# AC servo motor for CNC feed axes

**Who needs it, and why**
- Builders and refitters of small CNC machines need a feed-axis motor for the common 110 mm mounting face.
- We make drive components on our own lines and expect to build 20,000 a year.
- It is a middle-priced product: cost matters, but early failures cost us more.

**Performance**
- 2 N m continuous, 6 N m peak, 3,000 rpm, 0.6 kW, both ways.
- Runs on a separate 220 V three-phase drive: 2.5 A continuous, 7.5 A peak. Its pole setting is free.
- 2,500-line incremental encoder with A, B, Z and U, V, W signals, on 5 V.
- Cogging at most 3% of rated torque.
- No holding torque is needed without power.

**Must fit**
- 110 mm square face, 95 h7 pilot 5 mm high, four M8 screws on a 130 mm circle, fitted from behind.
- Shaft 19 h6 with a 6 x 6 key and M6 end thread; couplings need 40 mm of length.
- Customers' cables: 4-pin power and 15-pin feedback receptacles, 25 mm shell, 31 mm square plate, M3 screws 25 mm apart. Unused connectors need covers that can't get lost.

**Limits**
- At most 155 mm behind the mounting face, 170 mm high overall, 4.5 kg.

**Duty and environment**
- Shaft load 630 N radial, 30 mm in front of the face, with 315 N axial either way.
- Bearing life 20,000 h at full speed and load.
- Coolant, oil mist and swarf: IP65. Still air up to 40 °C. Class B insulation; IEC 60034.
- The encoder can be replaced without opening the shaft bearings.

**Our works**
- We have machining, grinding, presswork, winding, welding, heat treatment, plastics moulding, sheet metal and painting. Regular suppliers cover forgings, castings, sintered parts, extrusions, rubber, springs, magnets, bearings and electronics.

## Design

**Loads and length budget**

1. **The shaft load sizes the front bearing.** I take the 630 N at the middle of the key, 31 mm in front of the face. The bearing centres lie 13.5 and 88 mm behind it. The front bearing carries 630 × 119/74.5 = 1,006 N, the rear one 630 × 44.5/74.5 = 376 N.

2. **The 155 mm limit decides the electrical layout.** Flange, housing, rear shield and encoder cover take 12 + 80 + 7 + 38 = 137 mm.

**Getting 2 N m from a 36 mm stack**

3. **Neodymium magnets on the rotor's surface.** Ferrite has about a third of the remanence. It would need a stack near 108 mm, and a body of some 209 mm.

4. **Twelve slots, eight poles, one coil round each tooth.** The end turns stand only 8.6 mm off the stack, insulator included. Coils that span a whole pole must cross their neighbours; allowing 20 mm at each end, the body grows to about 160 mm.

5. **72 turns a coil, four coils in series.** With an estimated 0.85 T in the gap, flux linkage is 288 × 0.866 × 0.966 × 0.85 × 0.056 × 0.035/4 = 0.10 Wb. That gives 1.5 × 4 × 0.10 × √2 = 0.85 N m/A, so 2.5 A makes 2.1 N m. Back EMF between lines at 3,000 rpm is about 155 V, which leaves the drive some reserve.

6. **Two staggered magnet rows against cogging.** Twelve slots and eight poles cog every 15°. Rows 7.5° apart oppose each other's main ripple. A glass band 0.3 mm thick backs up the magnets' bond and leaves a running gap of 0.7 mm.

**Heat out, coolant kept out**

7. **An extruded, finned 6063-T6 housing, shrunk on the stator.** Copper loss is 3 × 2.5² × 1.84 Ω = 35 W cold, about 45 W hot. A die-cast barrel would need draft: 1° over 80 mm is 1.4 mm a side, under a bore that must be cut parallel. The extrusion has none.

8. **The shrink fit must survive the heat.** The stack is 0.095 to 0.23 mm tight in its 98 H7 seat. Aluminium outgrows steel by 0.0011 mm per kelvin on this diameter, so the loosest fit grips to about 105 °C. I expect the housing to run near 85 °C. The tightest fit puts a mean of up to 0.23/98 × 69,000 = 162 MPa into the cold housing, which yields at about 170 MPa; its thin walls under the grooves take more, and must be worked out before release. A radial pin only clocks the stack as it goes in.

9. **Corners notched for the customer's screws.** The M8 axes lie at least 9.4 mm from the housing wall; a cap screw's head needs 6.5 mm.

10. **Seals at every joint.** Three spigots carry 1.5 mm O-rings squeezed by 0.35 mm. Flat gaskets lie under the pedestal and both receptacles, and a 25 x 40 x 7 lip seal runs on the shaft.

**Fixing the shaft at one end**

11. **The front bearing locates, the rear one floats.** The front one, a 6305 of 25 x 62 x 17 with C = 20.6 kN, is held by shoulders and circlips. The rear 6203 slides against a 70 N wave washer, so heat can lengthen shaft and housing by different amounts. The 22 x 56 x 16 bearing, with C = 18.4 kN, would allow a smaller boss, but under a full pull it would last about 16,500 h, some 3,500 h too few. The 70 mm boss is bevelled to the slope of the end turns and stays 3 mm from them; a square edge would leave 2.4 mm. So the housing needs no extra length.

12. **Life depends on the thrust's direction.** The washer pushes the rotor forward, so a pull adds to it: 0.56 × 1,006 + 1.9 × 385 = 1,295 N, or (20,600/1,295)³ × 10⁶/180,000 = 22,400 h. A push leaves 245 N of thrust and gives about 39,000 h.

13. **A 42CrMo4 shaft.** Bending is 630 × 44.5/1,534 = 18 MPa under the front bearing, and 630 × 25/673 = 23 MPa at the foot of the 19 mm end. At peak torque the output key presses on the hub with 632 N/(26 × 2.5) = 10 MPa.

**Two connectors and a replaceable encoder**

14. **Power on top of the housing, feedback on the cover.** The power plug and its leads need depth that the 6 mm housing wall lacks, so an 18 mm pedestal holds them. A rubber sleeve grips the three leads at the wall; their slack stays above it, away from the rotor. The earth lead has its own screw into the housing.

15. **The encoder sits outside the rear bearing,** on a 1:10 taper with a centre screw. A 0.3 mm flexure stops its body from turning and gives with run-out. Fifteen wires lie three quarters round it, long enough to unplug with the cover held aside.

16. **Cap, strap and receptacle gasket are one rubber piece.** It is trapped under the receptacle, so the cap can't get lost.

**Making 20,000 a year**

- Housing: extruded and sawn. Its seats step down from 99 to 98 to 97 mm, so one tool can bore them all from the rear.
- Flange, rear shield, cover, pedestal: die-cast A380, with draft, and with stock left on machined faces. Joint faces stay free of paint for the earth path.
- Laminations: M400-50A, 0.5 mm, from progressive dies. One rotor sheet serves both magnet rows, turned over for the second.
- End insulators and slot wedges: injection moulded PBT-GF30 V0. Slot liners: die-cut, folded polyester film.
- Shaft: turned, milled and ground, with a hardened seal land. Balance rings: turned aluminium.
- Spring plate: stamped 301 strip. Caps: moulded NBR.
- Bought: bearings, seals, magnets, encoder, connectors, circlips, keys and screws.

**Assembly**

1. Weld the stator stack, insulate, wind, wedge, connect, lace the leads and varnish.
2. Fit the front balance ring, core key, two rotor packs and rear ring to the shaft. Bond the magnets, band, magnetise and balance; press on the rear bearing.
3. Fit the front bearing and its circlip in the flange, then the rotor, shaft circlip and lip seal.
4. Press the pin into the housing with sealing compound. Heat the housing to 180 °C and drop the stator in from the rear.
5. Lead the wires out while both ends are open; fit pedestal, earth screw and power receptacle.
6. Fit the flange with its rotor, then the rear shield with its wave washer.
7. Mount the encoder, set its zero, latch its plug and close the cover. Fit the output key and the label.

For service, four M4 screws free the cover. The encoder is then unplugged, its centre screw and two spring-plate screws come out, and it is pulled off its taper.

**Check against the brief**

- Torque, current and speed: 2.1 N m at 2.5 A calculated; continuous and peak torque at 3,000 rpm to be tested.
- Encoder signals: met by the bought unit, 2,500 lines with A, B, Z and U, V, W on 5 V.
- Cogging: to be tested.
- Holding without power: not needed, so there is no brake.
- Mounting face and M8 access: met, 110 mm square, pilot 95 h7 and 5 mm high, holes on 130 mm; the heads clear the wall by 2.9 mm.
- Shaft: met, 19 h6, 44 mm from shoulder to tip where couplings need 40 mm, with key and M6 thread.
- Cable connectors and captive covers: met, 4 and 15 pins, 25 mm shells, 31 mm plates, M3 screws 25 mm apart.
- Length behind the face: met, 137 of 155 mm. Height: met, 151 of 170 mm, over the power cap.
- Mass: 3.9 to 4.1 kg estimated, to be weighed.
- Shaft load: met in the shaft, 23 MPa, or 70 MPa with a notch factor of 3, against a fatigue strength of some 300 MPa; the rest of the load path is to be tested.
- Bearing life: met by calculation, 22,400 h with full pull and about 39,000 h with thrust toward the motor, for fatigue only; the grease's life at running heat is still to be worked out.
- IP65, class B at 40 °C, IEC 60034: to be tested.
- Encoder replacement: all its screws are reached without opening the bearings; but a 1:10 taper locks itself, so the hub needs a jacking thread, which isn't in the model yet. Pulling it off is then to be tested.
- Cost: not costed.

Other trade-offs: the shrink fit may draw the housing's mouths in by up to 0.05 mm, which can use up the spigots' 0.04 mm play, so the spigots must be turned smaller and their fit tested. All 15 feedback pins are taken, so the winding has no temperature sensor and relies on the drive's overload trip.

design.py (build123d, millimetres) builds the pieces and their assembly, and ends with product, the parts list, where each made piece names the folder of its shop programs. Part 1 of 2:

FILE: design.py
"""110 mm AC servo motor: 2 N m, 3000 rpm, 0.6 kW, 12 slots, 8 poles, 2500-line encoder, IP65."""

import math

from build123d import *


# Stations are measured along the shaft from the mounting face. Round pieces are built about z, with y up.
FRAME = 110
AXIS_HIGH = FRAME / 2
STOCK = 0.5  # left on cast faces for machining
DRAFT, CORE_DRAFT = 1, 2.5  # outside and inside of the die castings
LEAD_IN = 0.5
SPIGOT_PLAY = 0.04
DRILL_POINT = 140

# Front flange; pilot 95 h7 and four holes on a circle of 130 are the standard face of the 110 frame
FLANGE_T, FLANGE_CORNER = 12, 5
PILOT_D, PILOT_FIT, PILOT_H = 95, 0.02, 5
MOUNT_PCD, MOUNT_HOLE = 130, 9
RECESS_D, RECESS_FLOOR, HUB_D = 84, -1, 47
RIBS, RIB_W, RIB_TOP, RIB_EDGE, LEDGE = 5, 4, 3, 0.8, 1.5
FLANGE_BACK = -5  # inner face of the web
FRONT_BOSS_D, FRONT_BOSS_END, WEB_BORE, RELIEF_D = 70, -26.5, 35, 55
SPIGOT_L, SPIGOT_WALL = 6, 4
CORING_D, CORING_DEEP, CORING_FROM, CORING_LAND = 104, 6.5, 25, 1  # keeps the casting's walls thin
TIE_AT = (49, -30)  # one of the four M5 screws at each end
TIE_HOLE, TIE_SEAT, TIE_SINK, TIE_THREAD = 5.5, 9, 6, 14
DOWEL_R, DOWEL_ANGLE, DOWEL_D, DOWEL_L, DOWEL_HOLE = 52.5, 225, 3, 8, 3.1  # ISO 2338

# Housing
HOUSING_L = 80
HOUSING_END = -FLANGE_T - HOUSING_L
BAND, GROOVE_W, FIN_PITCH = 20, 3.2, 5.2
GROOVE_DEPTHS = (3.5, 5, 7, 2, 2)  # from the band outward; the last two lie over the screws
SIDE_HALF = BAND / 2 + len(GROOVE_DEPTHS) * FIN_PITCH
NOTCH_ROOT = 42.5
FLUTES, FLUTE_FIRST, FLUTE_PITCH, FLUTE_W, FLUTE_DEEP = 3, 45, 3.4, 1.8, 0.8
RAW_BORE, FRONT_SEAT, STATOR_SEAT, REAR_SEAT, REAR_SEAT_L = 95.5, 97, 98, 99, 8
LEAD_HOLE = 10

# Rear shield
SHIELD_T, SHIELD_WEB, SHIELD_SINK = 7, 3.5, 3
SHIELD_END = HOUSING_END - SHIELD_T
REAR_BOSS_D, REAR_BOSS_H, SHAFT_HOLE = 47, 11, 20
COVER_SEAT, COVER_SPIGOT_L, COVER_SPIGOT_BORE = 66, 5, 58
PAD_R, PAD_D = 27.5, 8  # carry the encoder's spring plate
SCREW_BOSS_D, SCREW_BOSS_H, COVER_THREAD = 9, 5.5, 8.2

# Encoder cover
COVER_L, COVER_D, COVER_WALL = 38, 70.5, 3
COVER_RIM_D, COVER_RIM_T, EAR_W = 76, 9, 11  # a full wall stays between the spigot's seat and the screw channels
COVER_PCD, CHANNEL_D = 78, 13
COVER_FINS, COVER_FIN_PITCH, COVER_FIN_T, OVER_FINS = 5, 7, 3, 74.5
BOSS_W, BOSS_L, BOSS_TOP, BOSS_BORE = 33, 35.5, 52, 25
COVER_DOWEL_AT = (0, 37)  # under the rim, so that a turned cover can't seat
BOSS_CORING_AT, BOSS_CORING = (8.5, 42.5), (10, 13, 3.5)

# Pedestal, receptacles and caps
POWER_AT, FEEDBACK_AT = -73, -118
PEDESTAL_W, PEDESTAL_H = 32, 18
FOOT_OUT, FOOT_H, FOOT_SLOPE = 1.5, 4.5, 3
PEDESTAL_BORE, PEDESTAL_FLOOR, LAND_D, LEAD_BORE, PEDESTAL_SPIGOT_L = 26, 3.5, 23, 7, 2
PEDESTAL_SCREW_AT, M3_HOLE, M4_HOLE = (4, 8.2), 3.4, 4.5
LEAD_AT, EARTH_AT = (-5, 0), (6.5, 0)  # lead hole and earth screw, from the pedestal's middle
GROMMET_D, GROMMET_LIP, GROMMET_GRIP, GROMMET_END = 9.5, 1, 0.6, -6  # its sleeve reaches through the housing's wall
LEAD_D, LEAD_PITCH, LEAD_BEND, CURL_R, SIGNAL_D = 1.5, 1.55, 5, 10.5, 0.9
GASKET_T, GASKET_GAP, GASKET_W, GASKET_BORE = 1, 0.8, 30, 23.5  # squeezed by a fifth
PLATE_W, PLATE_T, PLATE_SCREWS, PLATE_THREAD = 31, 3, 25, 7.5
SHELL_D, POWER_SHELL_H, FEEDBACK_SHELL_H, SHELL_GROOVE = 25, 20, 16, 7.5
INSERT_D, INSERT_L, CUP_END, PIN_SINK = 20, 4.5, 8.5, 11
POWER_PIN_R, OUTER_PIN_R, INNER_PIN_R = 4, 7, 3
POWER_PLUG_D, POWER_PLUG_L, POWER_PLUG_IN = 14, 10, 7
CAP_D, CAP_H, CAP_GRIP, BRIM_D, BRIM_T = 28.5, 13, 0.6, 33.5, 2
STRAP_W, STRAP_T, STRAP_TOP, STRAP_FOOT, STRAP_ARCH, STRAP_BEND = 10, 1.6, 21, 22.5, 8, 6
LABEL_AT, LABEL_L, LABEL_W, LABEL_T = -40, 28, 29, 0.2

# Bearings and seals
FRONT_BEARING, FRONT_BEARING_AT = (25, 62, 17), -22  # 6305
REAR_BEARING, REAR_BEARING_AT = (17, 40, 12), -94  # 6203
JOURNAL_FIT = 0.01  # k5
SEAL_D, SEAL_OD, SEAL_W, SEAL_AT = 25, 40, 7, 4
SEAL_LAND = SEAL_D - 0.1  # within the seal's 25 h11; the front bearing passes over it without touching
BORE_CLIP_T, BORE_CLIP_GROOVE, BORE_CLIP_SLOT = 2, 65, 2.15  # DIN 472
SHAFT_CLIP_T, SHAFT_CLIP_GROOVE, SHAFT_CLIP_SLOT, SHAFT_CLIP_EDGE = 1.2, 23.9, 1.3, 1.7  # DIN 471
WAVE_OD, WAVE_ID, WAVE_T, WAVE_HIGH, WAVE_PRESS = 39.6, 33.2, 0.5, 1.9, 0.2  # 2.9 high when free; drawn a little into the bearing
CORD, GLAND_W, GLAND_DEEP, GLAND_FROM = 1.5, 2, 1.15, 1.5  # O-rings and their grooves

# Stator
SHEET, SHEETS = 0.5, 72
STACK_L, STACK_FRONT = SHEET * SHEETS, -36
STACK_REAR = STACK_FRONT - STACK_L
STATOR_BORE, SHRINK_FIT = 57, 0.17  # the housing goes on at 180 C
PIN_AT, PIN_PLAY, PIN_NOTCH_W = -51, 0.5, 3.2  # the pin is pressed flush first, and clocks the stack by its groove as it goes in
PIN_TIP = AXIS_HIGH - DOWEL_L
SLOTS, TOOTH_W, SLOT_MOUTH, SLOT_TOP, SLOT_BOTTOM, SLOT_CORNER = 12, 8, 3, 30.2, 43, 0.75
SEAMS, SEAM_NOTCH, SEAM_ANGLE = 4, 3, 30
LINER_T, LINER_MOUTH = 0.25, 3.2  # its lips fold under the teeth's tips
WEDGE_W, WEDGE_T, BARRIER_T, BARRIER_H = 6.6, 1, 1.3, 11
INSULATOR_T, INSULATOR_D, INSULATOR_BORE = 3, 93, 58  # its thickness is the creepage from the end turns to the iron
LIP_H, FENCE_D, FENCE_T, FENCE_H, FENCE_GAP = 4, 89, 1.6, 6, 36
LACING_ANGLES, LACING_D, EYE_W, EYE_H = (15, 45), 0.8, 2.5, 1.2  # eyes in the fence, by which the leads are laced
COIL_FROM, COIL_TO, COIL_GAP = 31.5, 41, 1.1  # twice the gap is the winding needle's lane

# Rotor
POLES, STAGGER = 8, 7.5
CORE_D, CORE_FLAT, CORE_BORE, SHEET_BORE = 52.6, 24, 25, 25.1
CORE_HOLES, CORE_HOLE_D, CORE_HOLE_R = 4, 5, 18.5
MAGNET_W, MAGNET_T, MAGNET_EDGE, MAGNET_PLAY = 18, 3.5, 1.2, 0.2
PACK_L, MAGNET_END_PLAY = STACK_L / 2, 0.5
MAGNET_L = PACK_L - MAGNET_END_PLAY
BAND_T = 0.3
RING_D, RING_T, RING_HUB_D, RING_L, RING_FIT = 54, 2.5, 32, 8, 0.07  # the rings go on at 180 C
CORE_KEY, CORE_KEYWAY, HUB_KEYWAY, KEYWAY_PLAY = (8, 7, 32), 4, 3.3, 0.06  # DIN 6885 A; the packs' keyway is D10

# Shaft; the end is 19 h6 with a DIN 6885 keyway
SHAFT_D, SHAFT_OUT = 19, 50
SHAFT_STEP = PILOT_H + 1  # a hub stops on this shoulder, clear of the flange
KEY, KEYWAY, KEY_FROM_TIP, KEY_ANGLE = (6, 6, 32), 3.5, 3, -30
KEY_FIT = 0.03  # keyways P9
TIP_THREAD = 22  # M6
COLLAR_D, NECK_D, NECK_L, TAIL_D, TAIL_END = 32, 22, 1.5, 12, -101
TAPER_D, TAPER_FROM, TAPER_L, TAPER, TAIL_THREAD = 9, -105, 14, 1 / 10, 10  # encoder seat 9, 1:10, M4
COLLAR_AT = STACK_FRONT + RING_L
SHAFT_END = TAPER_FROM - TAPER_L

# Encoder and its spring plate
SPRING_T, SPRING_D, SPRING_BORE, SPRING_EAR, SPRING_NECK, SPRING_SLOT = 0.3, 57, 20, (7, 9), 4, 2
LEAF_W, LEAF_R, LEAF_SLIT, PAD_LEAF_L, ENCODER_LEAF_L = 0.8, 23, 1, 28, 34
SPRING_AT = SHIELD_END - COVER_SPIGOT_L
ENCODER_D, ENCODER_L, ENCODER_PAD, ENCODER_PAD_D, ENCODER_SCREW_R, ENCODER_HUB = 48, 22, 1, 7, 20, 15
ENCODER_AT = SPRING_AT - SPRING_T
HUB_SEAT = -123  # where the centre screw bears
PLUG_W, PLUG_T, PLUG_H, PLUG_IN, PLUG_PITCH, PLUG_PLAY = 17, 5, 10, 5, 2, 0.2
SOCKET_R, SOCKET_AT, SOCKET_FLAT, HARNESS_R = 19, -12.5, 15, 26.5  # the socket faces down, in a notch in the encoder's side
BARB_W, BARB_H, BARB_AT = 3, 0.5, 2.5  # the plug's latch
LUG_D, LUG_T, LUG_BARREL, LUG_BARREL_L, LUG_NECK, LUG_ANGLE, LUG_RISE = 8, 0.75, 3.3, 4.8, 6.4, 140, 40
LOCK_D, LOCK_T, M4_EYE = 9, 0.5, 4.3  # DIN 137 washer, pressed flat

# Limits on the sizes as drawn, under and over
PILOT_LIMITS = (-0.015, PILOT_FIT)  # 95 h7
STACK_LIMITS = (-0.04, 0.06)
FRONT_JOURNAL_LIMITS, REAR_JOURNAL_LIMITS = (-0.008, 0.001), (-0.009, 0)  # k5
SHOULDER_PLACE = 0.05  # of the faces that set the wave washer's height

PITCHES = {3: 0.5, 4: 0.7, 5: 0.8, 6: 1}
ON_FLOOR = (Align.CENTER, Align.CENTER, Align.MIN)


def turned(x, y, degrees):
    a = math.radians(degrees)
    return x * math.cos(a) - y * math.sin(a), x * math.sin(a) + y * math.cos(a)


def pattern(x, y, count=4, start=0):
    return [turned(x, y, start + 360 * k / count) for k in range(count)]


def lean(height, degrees=CORE_DRAFT):
    return abs(height) * math.tan(math.radians(degrees))


TIES = pattern(*TIE_AT)
MOUNTS = pattern(MOUNT_PCD / 2, 0, start=45)
COVER_SCREWS = pattern(COVER_PCD / 2, 0, start=45)
PEDESTAL_SCREWS = [(x * PEDESTAL_SCREW_AT[0], y * PEDESTAL_SCREW_AT[1]) for x, y in ((1, 1), (-1, 1), (-1, -1), (1, -1))]
RECEPTACLE_SCREWS = pattern(PLATE_SCREWS / 2, PLATE_SCREWS / 2)
PADS = pattern(PAD_R, 0, 2)
ENCODER_SCREWS = pattern(0, ENCODER_SCREW_R, 2)
DOWEL_AT = turned(DOWEL_R, 0, DOWEL_ANGLE)
POWER_PINS = pattern(POWER_PIN_R, 0)
FEEDBACK_PINS = pattern(OUTER_PIN_R, 0, 10) + pattern(INNER_PIN_R, 0, 5, 9)


def outline(corners):
    """A face through corners (x, y), or (x, y, radius) where they are rounded."""
    with BuildSketch() as face:
        with BuildLine():
            FilletPolyline(*[c[:2] for c in corners], radius=[c[2] if len(c) > 2 else 0 for c in corners], close=True)
        make_face()
    return face.sketch


def revolved(corners):
    """A round body from its half section, as corners (radius, z)."""
    with BuildPart() as body:
        with BuildSketch(Plane.XZ):
            add(outline(corners))
        revolve(axis=Axis.Z)
    return body.part


def point(d):
    return lean(d / 2, 90 - DRILL_POINT / 2)


def drilled(d, depth):
    """A blind hole from z = 0 down."""
    return revolved([(0, 1), (d / 2, 1), (d / 2, -depth), (0, -depth - point(d))])


def tapped(d, depth):
    """A blind thread from z = 0 down, drilled three pitches deeper."""
    core, end = d - PITCHES[d], depth + 3 * PITCHES[d]
    return revolved([(0, 1), (d / 2, 1), (d / 2, -depth), (core / 2, -depth), (core / 2, -end), (0, -end - point(core))])


def from_below(z, spots):
    return [Location((x, y, z), (180, 0, 0)) for x, y in spots]


def from_above(z, spots):
    return [Location((x, y, z)) for x, y in spots]


def spigot(seat, root, way, length):
    """Corners (radius, z) of a spigot for that seat, from its root out past the O-ring groove to the lead-in."""
    r, floor = (seat - SPIGOT_PLAY) / 2, seat / 2 - GLAND_DEEP
    steps = [(r, 0), (r, GLAND_FROM), (floor, GLAND_FROM), (floor, GLAND_FROM + GLAND_W), (r, GLAND_FROM + GLAND_W), (r, length - LEAD_IN), (r - LEAD_IN, length)]
    return [(radius, root + way * z) for radius, z in steps]


def flange_coring():
    """A groove round the spigot that widens under the housing's corners and is bridged at the dowel"""
    root, side, outer, inner = NOTCH_ROOT - CORING_LAND / 2, SIDE_HALF - CORING_LAND, CORING_D / 2, FRONT_SEAT / 2 + 2 * STOCK
    start, deep = -FLANGE_T - 2 * STOCK, CORING_DEEP + 2 * STOCK
    with BuildPart() as coring:
        with BuildSketch(Plane.XY.offset(start)):
            with PolarLocations(0, 4):
                add(outline([(CORING_FROM, CORING_FROM), (outer, CORING_FROM, 2), (outer, side, 2), (root, side), (side, root, 1), (CORING_FROM, root)]))
            Circle(outer)
        extrude(amount=deep, taper=1.5)
        with Locations((0, 0, start)):
            Cone(inner, inner + lean(FLANGE_T, 1.5), FLANGE_T, align=ON_FLOOR, mode=Mode.SUBTRACT)
            with Locations(DOWEL_AT):
                Cone(DOWEL_D + STOCK, DOWEL_D + STOCK + lean(FLANGE_T), FLANGE_T, align=ON_FLOOR, mode=Mode.SUBTRACT)
        fillet(coring.edges().group_by(Axis.Z)[-1], 0.6)
    return coring.part


def flange_casting():
    back, face, top, half = -FLANGE_T - STOCK, STOCK, PILOT_H + STOCK, FRAME / 2
    end, shoulder, seal = -FLANGE_T - SPIGOT_L - STOCK, FRONT_BEARING_AT + FRONT_BEARING[2] - STOCK, SEAL_AT - SEAL_W + STOCK
    inside = FRONT_SEAT / 2 - SPIGOT_WALL
    with BuildPart() as casting:
        with BuildSketch(Plane.XY.offset(back)):
            add(outline([(*turned(x, y, a), 4) for a in range(0, 360, 90) for x, y in ((half, half - FLANGE_CORNER), (half - FLANGE_CORNER, half))]))
        extrude(amount=face - back, taper=DRAFT)
        add(revolved([(0, face), (PILOT_D / 2 + STOCK + lean(PILOT_H), face), (PILOT_D / 2 + STOCK, top), (0, top)]))
        add(flange_coring(), mode=Mode.SUBTRACT)
        add(revolved([(0, back), (FRONT_SEAT / 2 + STOCK + lean(SPIGOT_L), back), (FRONT_SEAT / 2 + STOCK, end), (0, end)]))
        # room for the end winding, round the bearing boss
        add(revolved([(0, FRONT_BOSS_END - 1), (inside + lean(FRONT_BOSS_END - 1 - end), FRONT_BOSS_END - 1), (inside - lean(end - FLANGE_BACK), FLANGE_BACK, 2), (0, FLANGE_BACK)]), mode=Mode.SUBTRACT)
        foot = FRONT_BOSS_D / 2 + lean(FRONT_BOSS_END - FLANGE_BACK)
        add(revolved([(0, FLANGE_BACK + 1), (foot + 3, FLANGE_BACK + 1), (foot + 3, FLANGE_BACK), (foot, FLANGE_BACK, 2), (FRONT_BOSS_D / 2, FRONT_BOSS_END - STOCK), (0, FRONT_BOSS_END - STOCK)]))
        # the recess and its five pockets
        add(revolved([(HUB_D / 2 - lean(3), PILOT_H + 1), (HUB_D / 2, RIB_TOP, 0.6), (RECESS_D / 2, RIB_TOP, 0.6), (RECESS_D / 2 + lean(3), PILOT_H + 1)]), mode=Mode.SUBTRACT)
        with BuildSketch(Plane.XY.offset(RIB_TOP)) as pockets:
            Circle(RECESS_D / 2 - LEDGE)
            Circle(HUB_D / 2 + LEDGE, mode=Mode.SUBTRACT)
            with PolarLocations(RECESS_D / 4, RIBS, start_angle=90):
                Rectangle(RECESS_D / 2 + 2, RIB_W, mode=Mode.SUBTRACT)
            fillet(pockets.vertices(), 4)
        extrude(amount=RECESS_FLOOR - RIB_TOP, taper=2 * CORE_DRAFT, mode=Mode.SUBTRACT)
        fillet(casting.edges().filter_by_position(Axis.Z, RECESS_FLOOR - 0.01, RECESS_FLOOR + 0.01), 1.5)
        crest = casting.faces().filter_by(Plane.XY).filter_by_position(Axis.Z, RIB_TOP - 0.01, RIB_TOP + 0.01)[0]
        fillet([edge for rim in crest.inner_wires().sort_by(SortBy.LENGTH)[:RIBS] for edge in rim.edges()], RIB_EDGE)
        # cored bores
        bore, hub, web = FRONT_BEARING[1] / 2 - 0.3, SEAL_OD / 2 - 0.3, WEB_BORE / 2 - STOCK
        add(revolved([(0, top), (hub, top), (hub - lean(top - seal), seal, 0.6), (web - lean(seal - shoulder), seal), (web, shoulder), (bore - lean(FRONT_BOSS_END - shoulder, 1.5), shoulder, 0.6),
                      (bore, FRONT_BOSS_END - STOCK), (0, FRONT_BOSS_END - STOCK)]), mode=Mode.SUBTRACT)
        with Locations(*from_above(back, MOUNTS)):
            Cone(MOUNT_HOLE / 2 - 0.15 - lean(face - back, 1.5), MOUNT_HOLE / 2 - 0.15, face - back, align=ON_FLOOR, mode=Mode.SUBTRACT)
        with Locations(*from_above(0, TIES)):
            add(revolved([(0, face), (TIE_SEAT / 2 - 0.15, face), (TIE_SEAT / 2 - 0.15 - lean(TIE_SINK), 0.3 - TIE_SINK), (TIE_HOLE / 2 - 0.15, 0.3 - TIE_SINK),
                          (TIE_HOLE / 2 - 0.15 - lean(FLANGE_T - TIE_SINK, 1.5), back), (0, back)]), mode=Mode.SUBTRACT)
    return casting.part


def make_front_flange():
    far, pilot, bore, seal = FRAME, (PILOT_D - PILOT_FIT) / 2, FRONT_BEARING[1] / 2, SEAL_OD / 2
    shoulder, groove, end = FRONT_BEARING_AT + FRONT_BEARING[2], FRONT_BEARING_AT - BORE_CLIP_SLOT, -FLANGE_T - SPIGOT_L
    with BuildPart() as flange:
        add(flange_casting())
        # mounting face and pilot
        add(revolved([(far, 0), (pilot, 0), (pilot, PILOT_H - LEAD_IN), (pilot - LEAD_IN, PILOT_H), (0, PILOT_H), (0, PILOT_H + 2), (far, PILOT_H + 2)]), mode=Mode.SUBTRACT)
        # joint face and spigot; the boss is bevelled to the slope of the end turns
        add(revolved([(far, -FLANGE_T), *spigot(FRONT_SEAT, -FLANGE_T, -1, SPIGOT_L), (RECESS_D / 2, end),
                      (RECESS_D / 2, FRONT_BOSS_END + lean((RECESS_D - BORE_CLIP_GROOVE) / 2, 180 / SLOTS)), (BORE_CLIP_GROOVE / 2, FRONT_BOSS_END), (0, FRONT_BOSS_END), (0, FRONT_BOSS_END - 2),
                      (far, FRONT_BOSS_END - 2)]), mode=Mode.SUBTRACT)
        # seal seat, bearing seat and circlip groove
        add(revolved([(0, PILOT_H), (seal + 0.3, PILOT_H), (seal, PILOT_H - 0.8), (seal, SEAL_AT - SEAL_W), (WEB_BORE / 2, SEAL_AT - SEAL_W), (WEB_BORE / 2, shoulder + 0.5),
                      (RELIEF_D / 2, shoulder + 0.5), (RELIEF_D / 2, shoulder), (bore, shoulder), (bore, FRONT_BEARING_AT), (BORE_CLIP_GROOVE / 2, FRONT_BEARING_AT), (BORE_CLIP_GROOVE / 2, groove),
                      (bore, groove), (bore, FRONT_BOSS_END + LEAD_IN), (bore + LEAD_IN, FRONT_BOSS_END), (0, FRONT_BOSS_END)]), mode=Mode.SUBTRACT)
        with Locations(*MOUNTS):
            Hole(MOUNT_HOLE / 2, FLANGE_T)
        with Locations(*TIES):
            CounterBoreHole(TIE_HOLE / 2, TIE_SEAT / 2, TIE_SINK, FLANGE_T)
        with Locations(*from_below(-FLANGE_T, [DOWEL_AT])):
            add(drilled(DOWEL_HOLE, DOWEL_L / 2 + 0.5), mode=Mode.SUBTRACT)
    return flange.part


def housing_corners():
    """The extruded section. On top the two innermost grooves give way to a platform."""
    half, corners = FRAME / 2, []
    for side in range(4):
        run = []
        for k, deep in enumerate(GROOVE_DEPTHS):
            if k or side != 1:
                y = BAND / 2 + k * FIN_PITCH
                run += [(half, y, 0.6), (half - deep, y, 1), (half - deep, y + GROOVE_W, 1), (half, y + GROOVE_W, 0.6)]
        run.append((half, SIDE_HALF, 0.8))
        for k in reversed(range(FLUTES)):
            x, floor = FLUTE_FIRST + k * FLUTE_PITCH, SIDE_HALF - FLUTE_DEEP
            run += [(x + FLUTE_W / 2, SIDE_HALF, 0.35), (x + FLUTE_W / 2, floor, 0.35), (x - FLUTE_W / 2, floor, 0.35), (x - FLUTE_W / 2, SIDE_HALF, 0.35)]
        run.append((NOTCH_ROOT, SIDE_HALF, 1))
        corners += [(*turned(x, y, 90 * side), r) for x, y, r in [(x, -y, r) for x, y, r in reversed(run)] + run]
    return corners


def housing_bore():
    """Corners (radius, z) of the seats of rear shield, stator and flange"""
    shoulder, front, rear, stator = STACK_FRONT - HOUSING_END, FRONT_SEAT / 2, REAR_SEAT / 2, STATOR_SEAT / 2
    return [(rear + 0.4, 0), (rear, 1), (rear, REAR_SEAT_L), (stator, REAR_SEAT_L + 1), (stator, shoulder), (front, shoulder), (front, HOUSING_L - 1), (front + 0.4, HOUSING_L)]


PLATFORM = Plane((0, FRAME / 2, POWER_AT - HOUSING_END), x_dir=(0, 0, 1), z_dir=(0, 1, 0))


def make_housing():
    """z = 0 is the rear face."""
    with BuildPart() as housing:
        with BuildSketch():
            add(outline(housing_corners()))
        extrude(amount=HOUSING_L)
        add(revolved([(0, 0), *housing_bore(), (0, HOUSING_L)]), mode=Mode.SUBTRACT)
        with Locations(*from_above(HOUSING_L, TIES), *from_below(0, TIES)):
            add(tapped(5, TIE_THREAD), mode=Mode.SUBTRACT)
        with Locations(*from_above(HOUSING_L, [DOWEL_AT]), *from_below(0, [DOWEL_AT])):
            add(drilled(DOWEL_D, DOWEL_L / 2 + 0.5), mode=Mode.SUBTRACT)
        with Locations(PLATFORM):
            with Locations(LEAD_AT):
                Hole(LEAD_HOLE / 2, 10)
            with Locations(*PEDESTAL_SCREWS):
                Hole(3 / 2, 10)  # M3
            with Locations(EARTH_AT):
                Hole(4 / 2, 10)  # M4
            with Locations((PIN_AT - POWER_AT, 0)):  # under the label
                Hole(DOWEL_D / 2, 10)
    return housing.part


def shield_casting():
    """z = 0 is the joint face on the housing."""
    half, floor, end, top = FRAME / 2, SHIELD_WEB - SHIELD_T, -SHIELD_T - COVER_SPIGOT_L - STOCK, SPIGOT_L + STOCK
    back, inside, seat = -SHIELD_T - STOCK, REAR_SEAT / 2 - SPIGOT_WALL, REAR_BEARING_AT - HOUSING_END - WAVE_HIGH + STOCK
    side = [(NOTCH_ROOT, -SIDE_HALF), (half, -SIDE_HALF), (half, SIDE_HALF), (NOTCH_ROOT, SIDE_HALF)]
    with BuildPart() as casting:
        with BuildSketch(Plane.XY.offset(STOCK)):
            add(outline([(*turned(x, y, a), 1) for a in range(0, 360, 90) for x, y in side]))
        extrude(amount=back - STOCK, taper=DRAFT)
        add(revolved([(0, STOCK), (REAR_SEAT / 2 + STOCK + lean(SPIGOT_L), STOCK), (REAR_SEAT / 2 + STOCK, top), (0, top)]))
        add(revolved([(0, back), (COVER_SEAT / 2 + STOCK + lean(COVER_SPIGOT_L), back), (COVER_SEAT / 2 + STOCK, end), (0, end)]))
        # room for the end winding, with bosses for the bearing, the cover's screws and its dowel
        add(revolved([(0, top), (inside, top), (inside - lean(top - floor), floor, 1), (0, floor)]), mode=Mode.SUBTRACT)
        foot = REAR_BOSS_D / 2 + lean(REAR_BOSS_H - floor)
        add(revolved([(0, floor - 1), (foot + 1.5, floor - 1), (foot + 1.5, floor), (foot, floor, 1), (REAR_BOSS_D / 2, REAR_BOSS_H + STOCK), (0, REAR_BOSS_H + STOCK)]))
        with BuildSketch(Plane.XY.offset(floor)):
            with PolarLocations(COVER_PCD / 2 + SCREW_BOSS_D / 4, 4, start_angle=45):
                SlotCenterToCenter(SCREW_BOSS_D / 2, SCREW_BOSS_D)
        extrude(amount=SCREW_BOSS_H - floor, taper=CORE_DRAFT)
        with Locations((*COVER_DOWEL_AT, floor)):
            Cone(DOWEL_D + lean(floor, 2 * CORE_DRAFT), DOWEL_D, -floor, align=ON_FLOOR)
        # recess for the encoder's screws, between two pads
        with BuildSketch(Plane.XY.offset(end)) as recess:
            Circle(COVER_SPIGOT_BORE / 2)
            with Locations(*PADS):
                Circle(PAD_D / 2, mode=Mode.SUBTRACT)
            fillet(recess.vertices(), 1.5)
        extrude(amount=-SHIELD_T - end, taper=CORE_DRAFT, mode=Mode.SUBTRACT)
        bore = REAR_BEARING[1] / 2 - 0.3
        add(revolved([(0, REAR_BOSS_H + STOCK), (bore, REAR_BOSS_H + STOCK), (bore - lean(REAR_BOSS_H - seat, 1.5), seat, 0.6), (SHAFT_HOLE / 2 + lean(seat + SHIELD_T), seat),
                      (SHAFT_HOLE / 2, -SHIELD_T), (0, -SHIELD_T)]), mode=Mode.SUBTRACT)
        with Locations(*from_below(back, TIES)):
            add(revolved([(0, 0), (TIE_SEAT / 2 - 0.4, 0), (TIE_SEAT / 2 - 0.4 - lean(SHIELD_SINK), -SHIELD_SINK), (TIE_HOLE / 2 - 0.3, -SHIELD_SINK),
                          (TIE_HOLE / 2 - 0.3 - lean(SHIELD_T - SHIELD_SINK), back - STOCK), (0, back - STOCK)]), mode=Mode.SUBTRACT)
    return casting.part


def make_rear_shield():
    far, bore, seat, end = FRAME, REAR_BEARING[1] / 2, REAR_BEARING_AT - HOUSING_END - WAVE_HIGH, -SHIELD_T - COVER_SPIGOT_L
    clear = REAR_BOSS_D / 2 + 2
    with BuildPart() as shield:
        add(shield_casting())
        # joint face, spigot and bearing seat
        add(revolved([(far, 0), *spigot(REAR_SEAT, 0, 1, SPIGOT_L), (clear, SPIGOT_L), (clear, REAR_BOSS_H), (bore + LEAD_IN, REAR_BOSS_H), (bore, REAR_BOSS_H - LEAD_IN), (bore, seat), (0, seat),
                      (0, REAR_BOSS_H + 2), (far, REAR_BOSS_H + 2)]), mode=Mode.SUBTRACT)
        # face and spigot for the cover
        add(revolved([(far, -SHIELD_T), *spigot(COVER_SEAT, -SHIELD_T, -1, COVER_SPIGOT_L), (0, end), (0, end - 2), (far, end - 2)]), mode=Mode.SUBTRACT)
        with Locations(*from_below(-SHIELD_T, TIES)):
            CounterBoreHole(TIE_HOLE / 2, TIE_SEAT / 2, SHIELD_SINK, SHIELD_T)
        with Locations(*from_below(-SHIELD_T, COVER_SCREWS)):
            add(tapped(4, COVER_THREAD), mode=Mode.SUBTRACT)
        with Locations(*from_below(end, PADS)):
            Hole(3 / 2, 10)  # M3
        with Locations(DOWEL_AT):
            add(drilled(DOWEL_HOLE, DOWEL_L / 2 + 0.5), mode=Mode.SUBTRACT)
        with Locations(*from_below(-SHIELD_T, [COVER_DOWEL_AT])):
            add(drilled(DOWEL_D, DOWEL_L / 2 + 0.5), mode=Mode.SUBTRACT)
    return shield.part


BOSS_FACE = Plane((0, BOSS_TOP, FEEDBACK_AT - SHIELD_END), x_dir=(1, 0, 0), z_dir=(0, 1, 0))


def cover_room():
    """The inside of the cover, as its core leaves it."""
    seat = COVER_SEAT / 2 - 0.3
    with BuildPart() as room:
        with BuildSketch(Plane.XY.offset(-COVER_SPIGOT_L)) as section:
            Circle(COVER_D / 2 - COVER_WALL)
            with Locations(*COVER_SCREWS):
                Circle(CHANNEL_D / 2 + COVER_WALL, mode=Mode.SUBTRACT)
            fillet(section.vertices(), 4)
        extrude(amount=COVER_WALL + COVER_SPIGOT_L - COVER_L, taper=1.5)
        fillet(room.edges().group_by(Axis.Z)[0], 1.5)
        add(revolved([(0, STOCK), (seat, STOCK), (seat - lean(COVER_SPIGOT_L + STOCK), -COVER_SPIGOT_L), (0, -COVER_SPIGOT_L)]))
        with BuildSketch(Plane.XY.offset(STOCK)):  # coring in the boss, each side of the dowel
            with Locations(*[(side * BOSS_CORING_AT[0], BOSS_CORING_AT[1]) for side in (-1, 1)]):
                RectangleRounded(*BOSS_CORING[:2], 2)
        extrude(amount=-BOSS_CORING[2] - STOCK, taper=2 * CORE_DRAFT)
    return room.part


def boss_bore(out=2):
    deep = BOSS_TOP - ENCODER_D / 2
    return revolved([(0, out), (BOSS_BORE / 2 + lean(out, 1.5), out), (BOSS_BORE / 2 - lean(deep, 1.5), -deep), (0, -deep)])


def cover_casting():
    """z = 0 is the joint face on the rear shield."""
    tall = BOSS_TOP + 0.3 + lean(BOSS_L, DRAFT)
    with BuildPart() as casting:
        with BuildSketch(Plane.XY.offset(STOCK)):
            with Locations((0, tall / 2)):
                RectangleRounded(BOSS_W, tall, 1)
        extrude(amount=-BOSS_L - STOCK, taper=DRAFT)
        with BuildSketch(Plane.XY.offset(STOCK)) as section:
            Circle(COVER_D / 2)
            with GridLocations(0, COVER_FIN_PITCH, 1, COVER_FINS):
                RectangleRounded(OVER_FINS, COVER_FIN_T, 1.2)
            fillet([v for v in section.vertices() if abs(math.hypot(v.X, v.Y) - COVER_D / 2) < 0.01], 0.6)
        extrude(amount=-COVER_L - STOCK, taper=DRAFT)
        with Locations(*from_below(-COVER_RIM_T, COVER_SCREWS)):
            Cone(CHANNEL_D / 2, CHANNEL_D / 2 + lean(COVER_L, DRAFT), COVER_L, align=ON_FLOOR, mode=Mode.SUBTRACT)
        with BuildSketch(Plane.XY.offset(STOCK)) as rim:
            Circle(COVER_RIM_D / 2)
            for angle in (45, 135):
                SlotCenterToCenter(COVER_PCD, EAR_W, rotation=angle)
            fillet([v for v in rim.vertices() if abs(math.hypot(v.X, v.Y) - COVER_RIM_D / 2) < 0.01 and abs(v.Y) > 1], 1)
        extrude(amount=-COVER_RIM_T - STOCK, taper=CORE_DRAFT)
        add(cover_room(), mode=Mode.SUBTRACT)
        with Locations(BOSS_FACE):
            add(boss_bore(), mode=Mode.SUBTRACT)
    return casting.part


def make_encoder_cover():
    seat, deep = COVER_SEAT / 2, COVER_SPIGOT_L + STOCK
    with BuildPart() as cover:
        add(cover_casting())
        add(revolved([(FRAME, 0), (seat + 0.4, 0), (seat, -1), (seat, -deep), (0, -deep), (0, 2), (FRAME, 2)]), mode=Mode.SUBTRACT)
        with Locations(BOSS_FACE):
            Box(FRAME, FRAME, 2, align=ON_FLOOR, mode=Mode.SUBTRACT)
            with Locations(*RECEPTACLE_SCREWS):
                add(tapped(3, PLATE_THREAD), mode=Mode.SUBTRACT)
        with Locations(*COVER_SCREWS):
            Hole(M4_HOLE / 2, COVER_RIM_T)
        with Locations(COVER_DOWEL_AT):
            add(drilled(DOWEL_HOLE, DOWEL_L / 2 + 0.5), mode=Mode.SUBTRACT)
    return cover.part


def pedestal_casting():
    """z = 0 is the land that stops on the housing; the foot points to +x."""
    top, pilot = PEDESTAL_H + STOCK, LEAD_HOLE / 2 - 0.1
    with BuildPart() as casting:
        for z, out in ((GASKET_GAP, FOOT_OUT), (FOOT_H, FOOT_OUT), (FOOT_H + FOOT_SLOPE, 0), (top, 0)):
            wide = PEDESTAL_W + 2 * lean(top - z, DRAFT)
            with BuildSketch(Plane.XY.offset(z)):
                with Locations((out / 2, 0)):
                    RectangleRounded(wide + out, wide, 1)
        loft(ruled=True)
        add(revolved([(0, GASKET_GAP), (LAND_D / 2 + 0.1, GASKET_GAP), (LAND_D / 2, 0), (0, 0)]))
        add(revolved([(0, top), (PEDESTAL_BORE / 2, top), (PEDESTAL_BORE / 2 - lean(top - PEDESTAL_FLOOR), PEDESTAL_FLOOR, 0.5), (0, PEDESTAL_FLOOR)]), mode=Mode.SUBTRACT)
        with Locations(LEAD_AT):
            add(revolved([(0, 0), (pilot, 0), (pilot - 0.1, -PEDESTAL_SPIGOT_L + 0.3), (pilot - 0.4, -PEDESTAL_SPIGOT_L), (0, -PEDESTAL_SPIGOT_L)]))
            add(revolved([(0, PEDESTAL_FLOOR), (LEAD_BORE / 2 + 0.8, PEDESTAL_FLOOR), (LEAD_BORE / 2 + 0.25, PEDESTAL_FLOOR - 0.5), (LEAD_BORE / 2, -PEDESTAL_SPIGOT_L), (0, -PEDESTAL_SPIGOT_L)]),
                mode=Mode.SUBTRACT)
    return casting.part


def make_pedestal():
    with BuildPart() as pedestal:
        add(pedestal_casting())
        split(bisect_by=Plane.XY.offset(PEDESTAL_H), keep=Keep.BOTTOM)
        with Locations(*from_above(PEDESTAL_H, RECEPTACLE_SCREWS)):
            add(tapped(3, PLATE_THREAD), mode=Mode.SUBTRACT)
        with Locations(*PEDESTAL_SCREWS):
            Hole(M3_HOLE / 2, PEDESTAL_FLOOR + 1)
        with Locations(EARTH_AT):
            Hole(M4_HOLE / 2, PEDESTAL_FLOOR + 1)
    return pedestal.part


def shaft_corners():
    """Half section from the output end to the encoder end."""
    out, front, rear, seat = SHAFT_D / 2, (FRONT_BEARING[0] + JOURNAL_FIT) / 2, (REAR_BEARING[0] + JOURNAL_FIT) / 2, (CORE_BORE + RING_FIT) / 2
    clip, shoulder, tip = FRONT_BEARING_AT + FRONT_BEARING[2], REAR_BEARING_AT + REAR_BEARING[2], (TAPER_D - TAPER * TAPER_L) / 2
    land, edge = SEAL_LAND / 2, clip + SHAFT_CLIP_SLOT + SHAFT_CLIP_EDGE
    return [(out - 1, SHAFT_OUT), (out, SHAFT_OUT - 1), (out, SHAFT_STEP), (land - 0.3, SHAFT_STEP), (land, SHAFT_STEP - 1), (land, edge + 0.3), (front, edge),
            (front, clip + SHAFT_CLIP_SLOT), (SHAFT_CLIP_GROOVE / 2, clip + SHAFT_CLIP_SLOT), (SHAFT_CLIP_GROOVE / 2, clip), (front, clip),
            (front, FRONT_BEARING_AT), (COLLAR_D / 2, FRONT_BEARING_AT), (COLLAR_D / 2, COLLAR_AT), (seat, COLLAR_AT), (seat, shoulder + NECK_L + 1),
            (seat - 0.3, shoulder + NECK_L), (NECK_D / 2, shoulder + NECK_L), (NECK_D / 2, shoulder), (rear, shoulder),
            (rear, REAR_BEARING_AT - LEAD_IN), (rear - LEAD_IN, REAR_BEARING_AT - 2 * LEAD_IN), (TAIL_D / 2, REAR_BEARING_AT - 2 * LEAD_IN), (TAIL_D / 2, TAIL_END),
            (TAPER_D / 2, TAIL_END), (TAPER_D / 2, TAPER_FROM), (tip, SHAFT_END)]


KEYWAYS = [(KEY, SHAFT_D / 2 - KEYWAY, SHAFT_OUT - KEY_FROM_TIP - KEY[2] / 2), (CORE_KEY, CORE_BORE / 2 - CORE_KEYWAY, STACK_FRONT - STACK_L / 2)]


def key_plane(floor, station):
    return Plane((floor, 0, station), x_dir=(0, 0, 1), z_dir=(1, 0, 0))


def make_shaft():
    with BuildPart() as shaft:
        add(revolved([(0, SHAFT_OUT), *shaft_corners(), (0, SHAFT_END)]))
        for (wide, high, long), floor, station in KEYWAYS:
            with BuildSketch(key_plane(floor, station)):
                SlotCenterToCenter(long - wide, wide - KEY_FIT)
            extrude(amount=high, mode=Mode.SUBTRACT)
        # tapped centre holes
        for place, d, deep in ((Location((0, 0, SHAFT_OUT)), 6, TIP_THREAD), (Location((0, 0, SHAFT_END), (180, 0, 0)), 4, TAIL_THREAD)):
            with Locations(place):
                add(tapped(d, deep), mode=Mode.SUBTRACT)
                add(revolved([(0, 0), (d / 2 + 0.5, 0), (0, -lean(d / 2 + 0.5, 60))]), mode=Mode.SUBTRACT)
    return shaft.part


def flank(depth, inset=0):
    """Half the width of a slot at that distance from the axis."""
    half = math.radians(180 / SLOTS)
    return depth * math.tan(half) - (TOOTH_W / 2 + inset) / math.cos(half)


def slot_corners():
    """One slot along +x, with its mouth running out into the bore."""
    side = [(STATOR_BORE / 2 - 1.5, SLOT_MOUTH / 2, 0.3), (SLOT_TOP, SLOT_MOUTH / 2, 0.3), (SLOT_TOP, flank(SLOT_TOP), 0.4), (SLOT_BOTTOM, flank(SLOT_BOTTOM), SLOT_CORNER)]
    return [(x, -y, r) for x, y, r in side] + side[::-1]


def pin_notch():
    half, floor, out = PIN_NOTCH_W / 2, PIN_TIP - PIN_PLAY, STATOR_SEAT / 2 + 1.3
    return [(x, y, 0.3) for x, y in ((-half, floor), (half, floor), (half, out), (-half, out))]


def make_stator_lamination():
    """The notch behind the top tooth makes a groove along the whole stack, which runs on the housing's pin."""
    with BuildPart() as lamination:
        with BuildSketch():
            Circle((STATOR_SEAT + SHRINK_FIT) / 2)
            Circle(STATOR_BORE / 2, mode=Mode.SUBTRACT)
            with PolarLocations(0, SLOTS, start_angle=180 / SLOTS):
                add(outline(slot_corners()), mode=Mode.SUBTRACT)
            with PolarLocations(STATOR_SEAT / 2, SEAMS, start_angle=SEAM_ANGLE):  # the stack's weld seams lie in these
                Circle(SEAM_NOTCH / 2, mode=Mode.SUBTRACT)
            add(outline(pin_notch()), mode=Mode.SUBTRACT)
        extrude(amount=SHEET)
    return lamination.part


def lacing_eyes():
    """Notches in the insulator's rim that rise into the foot of its fence."""
    with BuildPart() as eyes:
        with BuildSketch():
            for angle in LACING_ANGLES:
                with PolarLocations(FENCE_D / 2 + FENCE_T - 0.5, 1, start_angle=angle):
                    Rectangle(2 * FENCE_T, EYE_W)
        extrude(amount=INSULATOR_T + EYE_H, taper=3)
    return eyes.part


def make_end_insulator():
    """Covers the teeth's ends; the lip and the fence keep the coils in. The leads are laced to the fence, and leave by its gap."""
    bore, fence = INSULATOR_BORE / 2, FENCE_D / 2
    lip, high = SLOT_TOP - 0.1, INSULATOR_T + LIP_H
    with BuildPart() as insulator:
        add(revolved([(bore, 0), (INSULATOR_D / 2, 0), (INSULATOR_D / 2, INSULATOR_T), (bore, INSULATOR_T)]))
        add(revolved([(fence, INSULATOR_T), (fence + FENCE_T, INSULATOR_T), (fence + FENCE_T - lean(FENCE_H, DRAFT), INSULATOR_T + FENCE_H), (fence + lean(FENCE_H, DRAFT), INSULATOR_T + FENCE_H)]))
        with BuildSketch(Plane.XY.offset(INSULATOR_T)):
            with Locations((0, fence)):
                Rectangle(FENCE_GAP, FENCE_GAP / 2)
        extrude(amount=FENCE_H, taper=-DRAFT, mode=Mode.SUBTRACT)
        add(lacing_eyes(), mode=Mode.SUBTRACT)
        add(revolved([(bore, INSULATOR_T), (lip, INSULATOR_T), (lip - lean(LIP_H, DRAFT), high), (bore + lean(LIP_H, DRAFT), high)]))
        with BuildSketch():
            with PolarLocations(0, SLOTS, start_angle=180 / SLOTS):
                add(outline(slot_corners()))
        extrude(amount=INSULATOR_T, mode=Mode.SUBTRACT)
        with BuildSketch(Plane.XY.offset(INSULATOR_T)):
            with PolarLocations(bore, SLOTS, start_angle=180 / SLOTS):
                Rectangle(2 * SLOT_MOUTH, SLOT_MOUTH + 0.6)
        extrude(amount=LIP_H, taper=-DRAFT, mode=Mode.SUBTRACT)
    return insulator.part


LINER_L = STACK_L + 2 * INSULATOR_T


def make_slot_liner():
    floor, top, lip = SLOT_BOTTOM - LINER_T, SLOT_TOP + LINER_T, LINER_MOUTH / 2
    side = [(SLOT_BOTTOM, flank(SLOT_BOTTOM), SLOT_CORNER), (SLOT_TOP, flank(SLOT_TOP), SLOT_CORNER), (SLOT_TOP, lip, 0), (top, lip, 0),
            (top, flank(top, LINER_T), SLOT_CORNER - LINER_T), (floor, flank(floor, LINER_T), SLOT_CORNER - LINER_T)]
    with BuildPart() as liner:
        with BuildSketch():
            add(outline(side + [(x, -y, r) for x, y, r in reversed(side)]))
        extrude(amount=LINER_L)
    return liner.part


def make_slot_wedge():
    """Its foot laps both lips of the liner, and its barrier parts the slot's two phases."""
    with BuildPart() as wedge:
        with BuildSketch():
            RectangleRounded(LINER_L, WEDGE_W, 1)
        extrude(amount=WEDGE_T, taper=DRAFT)
        with BuildSketch(Plane.XY.offset(WEDGE_T)):
            SlotOverall(LINER_L - 2 * lean(WEDGE_T), BARRIER_T)
        extrude(amount=BARRIER_H, taper=DRAFT / 2)
    return wedge.part


def coil_build(radius):
    """How thick the turns lie at that radius."""
    return lean(radius, 180 / SLOTS) - COIL_GAP - TOOTH_W / 2 - LINER_T


def make_coil():
    """72 turns round a tooth along +x, drawn as one body"""
    wide = TOOTH_W + 2 * LINER_T
    with BuildPart() as coil:
        for radius in (COIL_FROM, COIL_TO):
            build = coil_build(radius)
            with BuildSketch(Plane.YZ.offset(radius)):
                RectangleRounded(wide + 2 * build, LINER_L + 2 * build, build)
        loft()
        Box(STATOR_SEAT, wide, LINER_L, mode=Mode.SUBTRACT)
    return coil.part


def make_rotor_lamination():
    """The poles lie half the stagger off the keyway, so a turned-over sheet gives the other row."""
    with BuildPart() as lamination:
        with BuildSketch():
            Circle(CORE_D / 2)
            with PolarLocations(CORE_FLAT + MAGNET_T, POLES, start_angle=STAGGER / 2):
                Rectangle(2 * MAGNET_T, MAGNET_W + MAGNET_PLAY, mode=Mode.SUBTRACT)
            Circle(SHEET_BORE / 2, mode=Mode.SUBTRACT)
            RectangleRounded(CORE_BORE / 2 + HUB_KEYWAY, CORE_KEY[0] + KEYWAY_PLAY, 0.25, align=(Align.MIN, Align.CENTER), mode=Mode.SUBTRACT)
            with PolarLocations(CORE_HOLE_R, CORE_HOLES, start_angle=45):
                Circle(CORE_HOLE_D / 2, mode=Mode.SUBTRACT)
        extrude(amount=SHEET)
    return lamination.part


def make_magnet():
    with BuildPart() as magnet:
        with BuildSketch():
            with BuildLine():
                Polyline((MAGNET_EDGE, MAGNET_W / 2), (0, MAGNET_W / 2), (0, -MAGNET_W / 2), (MAGNET_EDGE, -MAGNET_W / 2))
                ThreePointArc((MAGNET_EDGE, -MAGNET_W / 2), (MAGNET_T, 0), (MAGNET_EDGE, MAGNET_W / 2))
            make_face()
        extrude(amount=MAGNET_L)
    return magnet.part


def make_rotor_band():
    with BuildPart() as band:
        with BuildSketch():
            Circle(CORE_FLAT + MAGNET_T + BAND_T)
            Circle(CORE_FLAT + MAGNET_T, mode=Mode.SUBTRACT)
        extrude(amount=STACK_L)
    return band.part


def make_balance_ring():
    bore, hub, rim = CORE_BORE / 2, RING_HUB_D / 2, RING_D / 2
    with BuildPart() as ring:
        with BuildSketch(Plane.XZ):
            add(outline([(bore + LEAD_IN, 0), (rim, 0), (rim, RING_T), (hub, RING_T, 0.8), (hub, RING_L), (bore + LEAD_IN, RING_L), (bore, RING_L - LEAD_IN), (bore, LEAD_IN)]))
        revolve(axis=Axis.Z)
    return ring.part


def make_spring_plate():
    """A cross flexure: two leaves to the shield give along x, two to the encoder along y, and all along the shaft.
    Torque loads them only lengthwise. The slots allow the encoder's zero to be set."""
    window = ENCODER_PAD_D / 2 + LEAF_SLIT - LEAF_W / 2
    with BuildPart() as plate:
        with BuildSketch() as flat:
            Rectangle(2 * LEAF_R + LEAF_W, 2 * ENCODER_SCREW_R + LEAF_W)
            Circle(SPRING_D / 2, mode=Mode.INTERSECT)
            with PolarLocations(LEAF_R - (LEAF_W + LEAF_SLIT) / 2, 2):
                SlotOverall(PAD_LEAF_L, LEAF_SLIT, rotation=90, mode=Mode.SUBTRACT)
            with PolarLocations(ENCODER_SCREW_R - (LEAF_W + window) / 2, 2, start_angle=90):
                RectangleRounded(window, ENCODER_LEAF_L, 1, mode=Mode.SUBTRACT)
            with Locations(*ENCODER_SCREWS):
                Circle(ENCODER_PAD_D / 2)
            with PolarLocations((LEAF_R + PAD_R) / 2, 2):
                Rectangle(PAD_R - LEAF_R, SPRING_NECK)
            with Locations(*[(math.copysign(LEAF_R + LEAF_W / 2 + LEAF_SLIT + SPRING_EAR[0] / 2, x), y) for x, y in PADS]):
                RectangleRounded(*SPRING_EAR, 1.5)
            fillet([v for v in flat.vertices() if math.isclose(abs(v.Y), SPRING_NECK / 2) or 0 < abs(v.X) < ENCODER_PAD_D / 2 - 0.001 and abs(abs(v.Y) - ENCODER_SCREW_R) < LEAF_W], 0.4)
            Circle(SPRING_BORE / 2, mode=Mode.SUBTRACT)
            with Locations(*PADS):
                SlotCenterToCenter(SPRING_SLOT, M3_HOLE, rotation=90, mode=Mode.SUBTRACT)
            with Locations(*ENCODER_SCREWS):
                Circle(M3_HOLE / 2, mode=Mode.SUBTRACT)
        extrude(amount=SPRING_T)
    return plate.part


def dust_cap(shell_high):
    """Gasket, strap and cap in one; z = 0 is the gasket's underside."""
    top, skirt, bore, brim = GASKET_GAP + shell_high + BRIM_T, CAP_D / 2, (SHELL_D - CAP_GRIP) / 2, BRIM_D / 2
    root, wall = PLATE_W / 2 + 0.3, bore + 0.5
    with BuildPart() as cap:
        with BuildSketch():
            RectangleRounded(PLATE_W, PLATE_W, 2.5)
            with Locations((0, -PLATE_W / 2)):
                Rectangle(STRAP_W, 2)
            Circle(bore + LEAD_IN, mode=Mode.SUBTRACT)
            with Locations(*RECEPTACLE_SCREWS):
                Circle(M3_HOLE / 2, mode=Mode.SUBTRACT)
        extrude(amount=GASKET_T)
        add(revolved([(0, top), (brim, top, 0.9), (brim, top - BRIM_T, 0.5), (skirt, top - BRIM_T), (skirt, top - CAP_H, 0.4), (bore + LEAD_IN, top - CAP_H), (bore, top - CAP_H + 1),
                      (bore, top - BRIM_T), (0, top - BRIM_T)]))
        with BuildSketch(Plane.YZ):
            add(outline([(-wall, top), (-STRAP_TOP, top, STRAP_ARCH), (-STRAP_FOOT, 0, STRAP_BEND), (-root, 0), (-root, STRAP_T), (STRAP_T + 0.1 - STRAP_FOOT, STRAP_T, STRAP_BEND - STRAP_T),
                         (STRAP_T - 0.1 - STRAP_TOP, top - STRAP_T, STRAP_ARCH - STRAP_T), (-wall, top - STRAP_T)]))
        extrude(amount=STRAP_W / 2, both=True)
    return cap.part


def make_power_cap():
    return dust_cap(POWER_SHELL_H)


def make_feedback_cap():
    return dust_cap(FEEDBACK_SHELL_H)


def make_pedestal_gasket():
    with BuildPart() as gasket:
        with BuildSketch():
            RectangleRounded(PEDESTAL_W, GASKET_W, 1)
            Circle(GASKET_BORE / 2, mode=Mode.SUBTRACT)
        extrude(amount=GASKET_T)
    return gasket.part


def make_label():
    with BuildPart() as label:
        with BuildSketch():
            RectangleRounded(LABEL_L, LABEL_W, 1)
        extrude(amount=LABEL_T)
    return label.part

# Bought parts


def make_receptacle(pins, pin_d, high):
    """Square-flange circular receptacle with a key in its shell and pins in front."""
    shell, mouth, face = SHELL_D / 2, SHELL_D / 2 - 1.7, high - PIN_SINK
    with BuildPart() as receptacle:
        with BuildSketch():
            RectangleRounded(PLATE_W, PLATE_W, 2.5)
            with Locations(*RECEPTACLE_SCREWS):
                Circle(M3_HOLE / 2, mode=Mode.SUBTRACT)
        extrude(amount=PLATE_T)
        add(revolved([(0, 0), (shell + 0.7, 0), (shell + 0.7, PLATE_T + 1.2), (shell, PLATE_T + 1.9), (shell, SHELL_GROOVE - 0.9),
                      (shell - 0.6, SHELL_GROOVE - 0.5), (shell - 0.6, SHELL_GROOVE + 0.5), (shell, SHELL_GROOVE + 0.9), (shell, high - LEAD_IN), (shell - LEAD_IN, high), (mouth, high), (mouth, face), (0, face)]))
        with Locations((mouth, 0, face)):
            Box(2.4, 2, high - face - 1, align=ON_FLOOR)
        with Locations(*from_above(face, pins)):
            Cylinder(pin_d / 2, 8, align=ON_FLOOR)
    return receptacle.part


def make_feedback_receptacle():
    with BuildPart() as receptacle:
        add(make_receptacle(FEEDBACK_PINS, 1, FEEDBACK_SHELL_H))
        with Locations((0, 0, -INSERT_L)):
            Cylinder(INSERT_D / 2, INSERT_L, align=ON_FLOOR)
        with Locations(*from_above(-CUP_END, FEEDBACK_PINS)):  # solder cups
            Cylinder(0.8, CUP_END - INSERT_L, align=ON_FLOOR)
    return receptacle.part


def power_plug_section(play=0):
    with BuildSketch() as section:
        Circle((POWER_PLUG_D + play) / 2)
        with Locations((POWER_PLUG_D / 2, 0)):
            Rectangle(2 + play, 2 + play)  # the key
    return section.sketch


def make_power_receptacle():
    """The motor's leads plug into its back. A strap bonds pin 1, the earth, to the shell."""
    with BuildPart() as receptacle:
        add(make_receptacle(POWER_PINS, 2.4, POWER_SHELL_H))
        with Locations((0, (POWER_PINS[-1][1] - SHELL_D / 2 + 1) / 2, POWER_SHELL_H - PIN_SINK)):
            Box(3, SHELL_D / 2 - 1 - POWER_PIN_R, 0.5, align=ON_FLOOR)
        extrude(power_plug_section(PLUG_PLAY), amount=POWER_PLUG_IN, mode=Mode.SUBTRACT)
        Cone(POWER_PLUG_D / 2 + 2 * LEAD_IN, POWER_PLUG_D / 2, 2 * LEAD_IN, align=ON_FLOOR, mode=Mode.SUBTRACT)
        with Locations((-POWER_PLUG_D / 2, 0, POWER_PLUG_IN - BARB_AT - PLUG_PLAY / 2)):  # the latch's catch
            Box(2 * BARB_H + PLUG_PLAY, BARB_W + PLUG_PLAY, BARB_AT, align=ON_FLOOR, mode=Mode.SUBTRACT)
    return receptacle.part


def barb():
    """A latch's barb on the face x = 0 of a plug whose nose is at z = 0."""
    with BuildPart() as part:
        with BuildSketch(Plane.XZ):
            add(outline([(-0.5, -LEAD_IN), (0, -LEAD_IN), (BARB_H, 0.3 - BARB_AT), (BARB_H, -BARB_AT), (-0.5, -BARB_AT)]))
        extrude(amount=BARB_W / 2, both=True)
    return part.part


def make_power_plug():
    """z = 0 is its nose; the leads leave its back, at -z."""
    with BuildPart() as plug:
        extrude(power_plug_section(), amount=-POWER_PLUG_L)
        chamfer(plug.edges().group_by(Axis.Z)[-1], 0.4)
        with PolarLocations(POWER_PLUG_D / 2, 1, start_angle=180):
            add(barb())
    return plug.part


ENCODER_SOCKET = Plane((-SOCKET_R, PLUG_IN, SOCKET_AT), x_dir=(1, 0, 0), z_dir=(0, 1, 0))


def make_encoder_body():
    """z = 0 is the face of its two pads."""
    rim, bore, back = ENCODER_D / 2, ENCODER_HUB / 2 + 0.05, -ENCODER_PAD - ENCODER_L
    with BuildPart() as body:
        add(revolved([(bore, -ENCODER_PAD), (rim, -ENCODER_PAD), (rim, back, 1), (bore, back), (bore, -12.05), (bore + 2, -12.05), (bore + 2, -7.95), (bore, -7.95)]))
        with Locations(*from_above(-ENCODER_PAD, ENCODER_SCREWS)):
            Cylinder(ENCODER_PAD_D / 2, ENCODER_PAD, align=ON_FLOOR)
        with Locations(*ENCODER_SCREWS):
            Hole(3 / 2, 7)  # M3
        with Locations((-SOCKET_FLAT, 0)):
            Box(rim, rim, 2 * ENCODER_D, align=(Align.MAX, Align.MAX, Align.CENTER), mode=Mode.SUBTRACT)
        with BuildSketch(ENCODER_SOCKET):
            add(plug_section(PLUG_PLAY))
        extrude(amount=-PLUG_IN, mode=Mode.SUBTRACT)
        with Locations(ENCODER_SOCKET):
            with Locations((-PLUG_T / 2, 0, -BARB_AT - PLUG_PLAY / 2)):  # the latch's catch
                Box(2 * BARB_H + PLUG_PLAY, BARB_W + PLUG_PLAY, BARB_AT, align=ON_FLOOR, mode=Mode.SUBTRACT)
    return body.part


def make_encoder_hub():
    hub, start, end, back = ENCODER_HUB / 2, TAPER_FROM - ENCODER_AT, SHAFT_END - ENCODER_AT - 1, -ENCODER_PAD - ENCODER_L
    seat = HUB_SEAT - ENCODER_AT
    with BuildPart() as part:
        add(revolved([(TAPER_D / 2, start), (hub, start), (hub, -8), (hub + 2, -8), (hub + 2, -12), (hub, -12), (hub, back), (4, back), (4, seat), (2.25, seat), (2.25, end),
                      ((TAPER_D - TAPER * (start - end)) / 2, end)]))
    return part.part


def plug_section(play=0):
    with BuildSketch() as section:
        Rectangle(PLUG_T + play, PLUG_W + play)
        with Locations((PLUG_T / 2, 0)):
            Rectangle(2 + play, 3 + play)  # the key
    return section.sketch


def make_encoder_plug():
    """z = 0 is its nose; the wires leave its back, at -z."""
    with BuildPart() as plug:
        extrude(plug_section(), amount=-PLUG_H)
        chamfer(plug.edges().group_by(Axis.Z)[-1], 0.4)
        with PolarLocations(PLUG_T / 2, 1, start_angle=180):
            add(barb())
    return plug.part


def make_inner_ring(bore, outside, wide):
    with BuildPart() as ring:
        Cylinder((bore + 0.32 * (outside - bore)) / 2, wide, align=ON_FLOOR)
        Hole(bore / 2)
    return ring.part


def make_outer_ring(bore, outside, wide):
    with BuildPart() as ring:
        Cylinder(outside / 2, wide, align=ON_FLOOR)
        chamfer(ring.edges().filter_by(GeomType.CIRCLE), 0.3)
        Hole((bore + 0.32 * (outside - bore)) / 2 + 0.05)
    return ring.part


def make_shaft_seal():
    """Its lips are drawn as they lie on the land."""
    r, h, w = SEAL_LAND / 2, (SEAL_OD - SEAL_LAND) / 2, SEAL_W
    case = [(0.93, 0), (1, 0.1), (1, 0.9), (0.93, 1), (0.76, 1), (0.72, 0.95), (0.72, 0.28)]
    lip = [(0.3, 0.28), (0.25, 0.42), (0.3, 0.56), (0.3, 0.76), (0.36, 0.8), (0.36, 0.88), (0.3, 0.95), (0.23, 0.95), (0, 0.72), (0.205, 0.28), (0.22, 0)]
    with BuildPart() as seal:
        with BuildSketch(Plane.XZ):
            add(outline([(r + a * h, b * w) for a, b in case] + [(r + a * w, b * w) for a, b in lip]))
            with Locations((r + 0.34 * w, 0.66 * w)):
                Circle(0.07 * w)  # garter spring
            add(outline([(r + a * w, b * w) for a, b in [(0.25, 0.02), (0.25, 0.2), (0, 0.1), (0, 0.04)]]))  # dust lip
        revolve(axis=Axis.Z)
    return seal.part


def wave_edge(radius):
    wave = (WAVE_HIGH + WAVE_PRESS - WAVE_T) / 2
    return Edge.make_spline([(*turned(radius, 0, a), wave + wave * math.cos(math.radians(3 * a))) for a in range(0, 360, 10)], periodic=True)


def make_wave_washer():
    with BuildPart() as washer:
        extrude(Face.make_surface_from_curves(wave_edge(WAVE_ID / 2), wave_edge(WAVE_OD / 2)), amount=WAVE_T, dir=(0, 0, 1))
    return washer.part
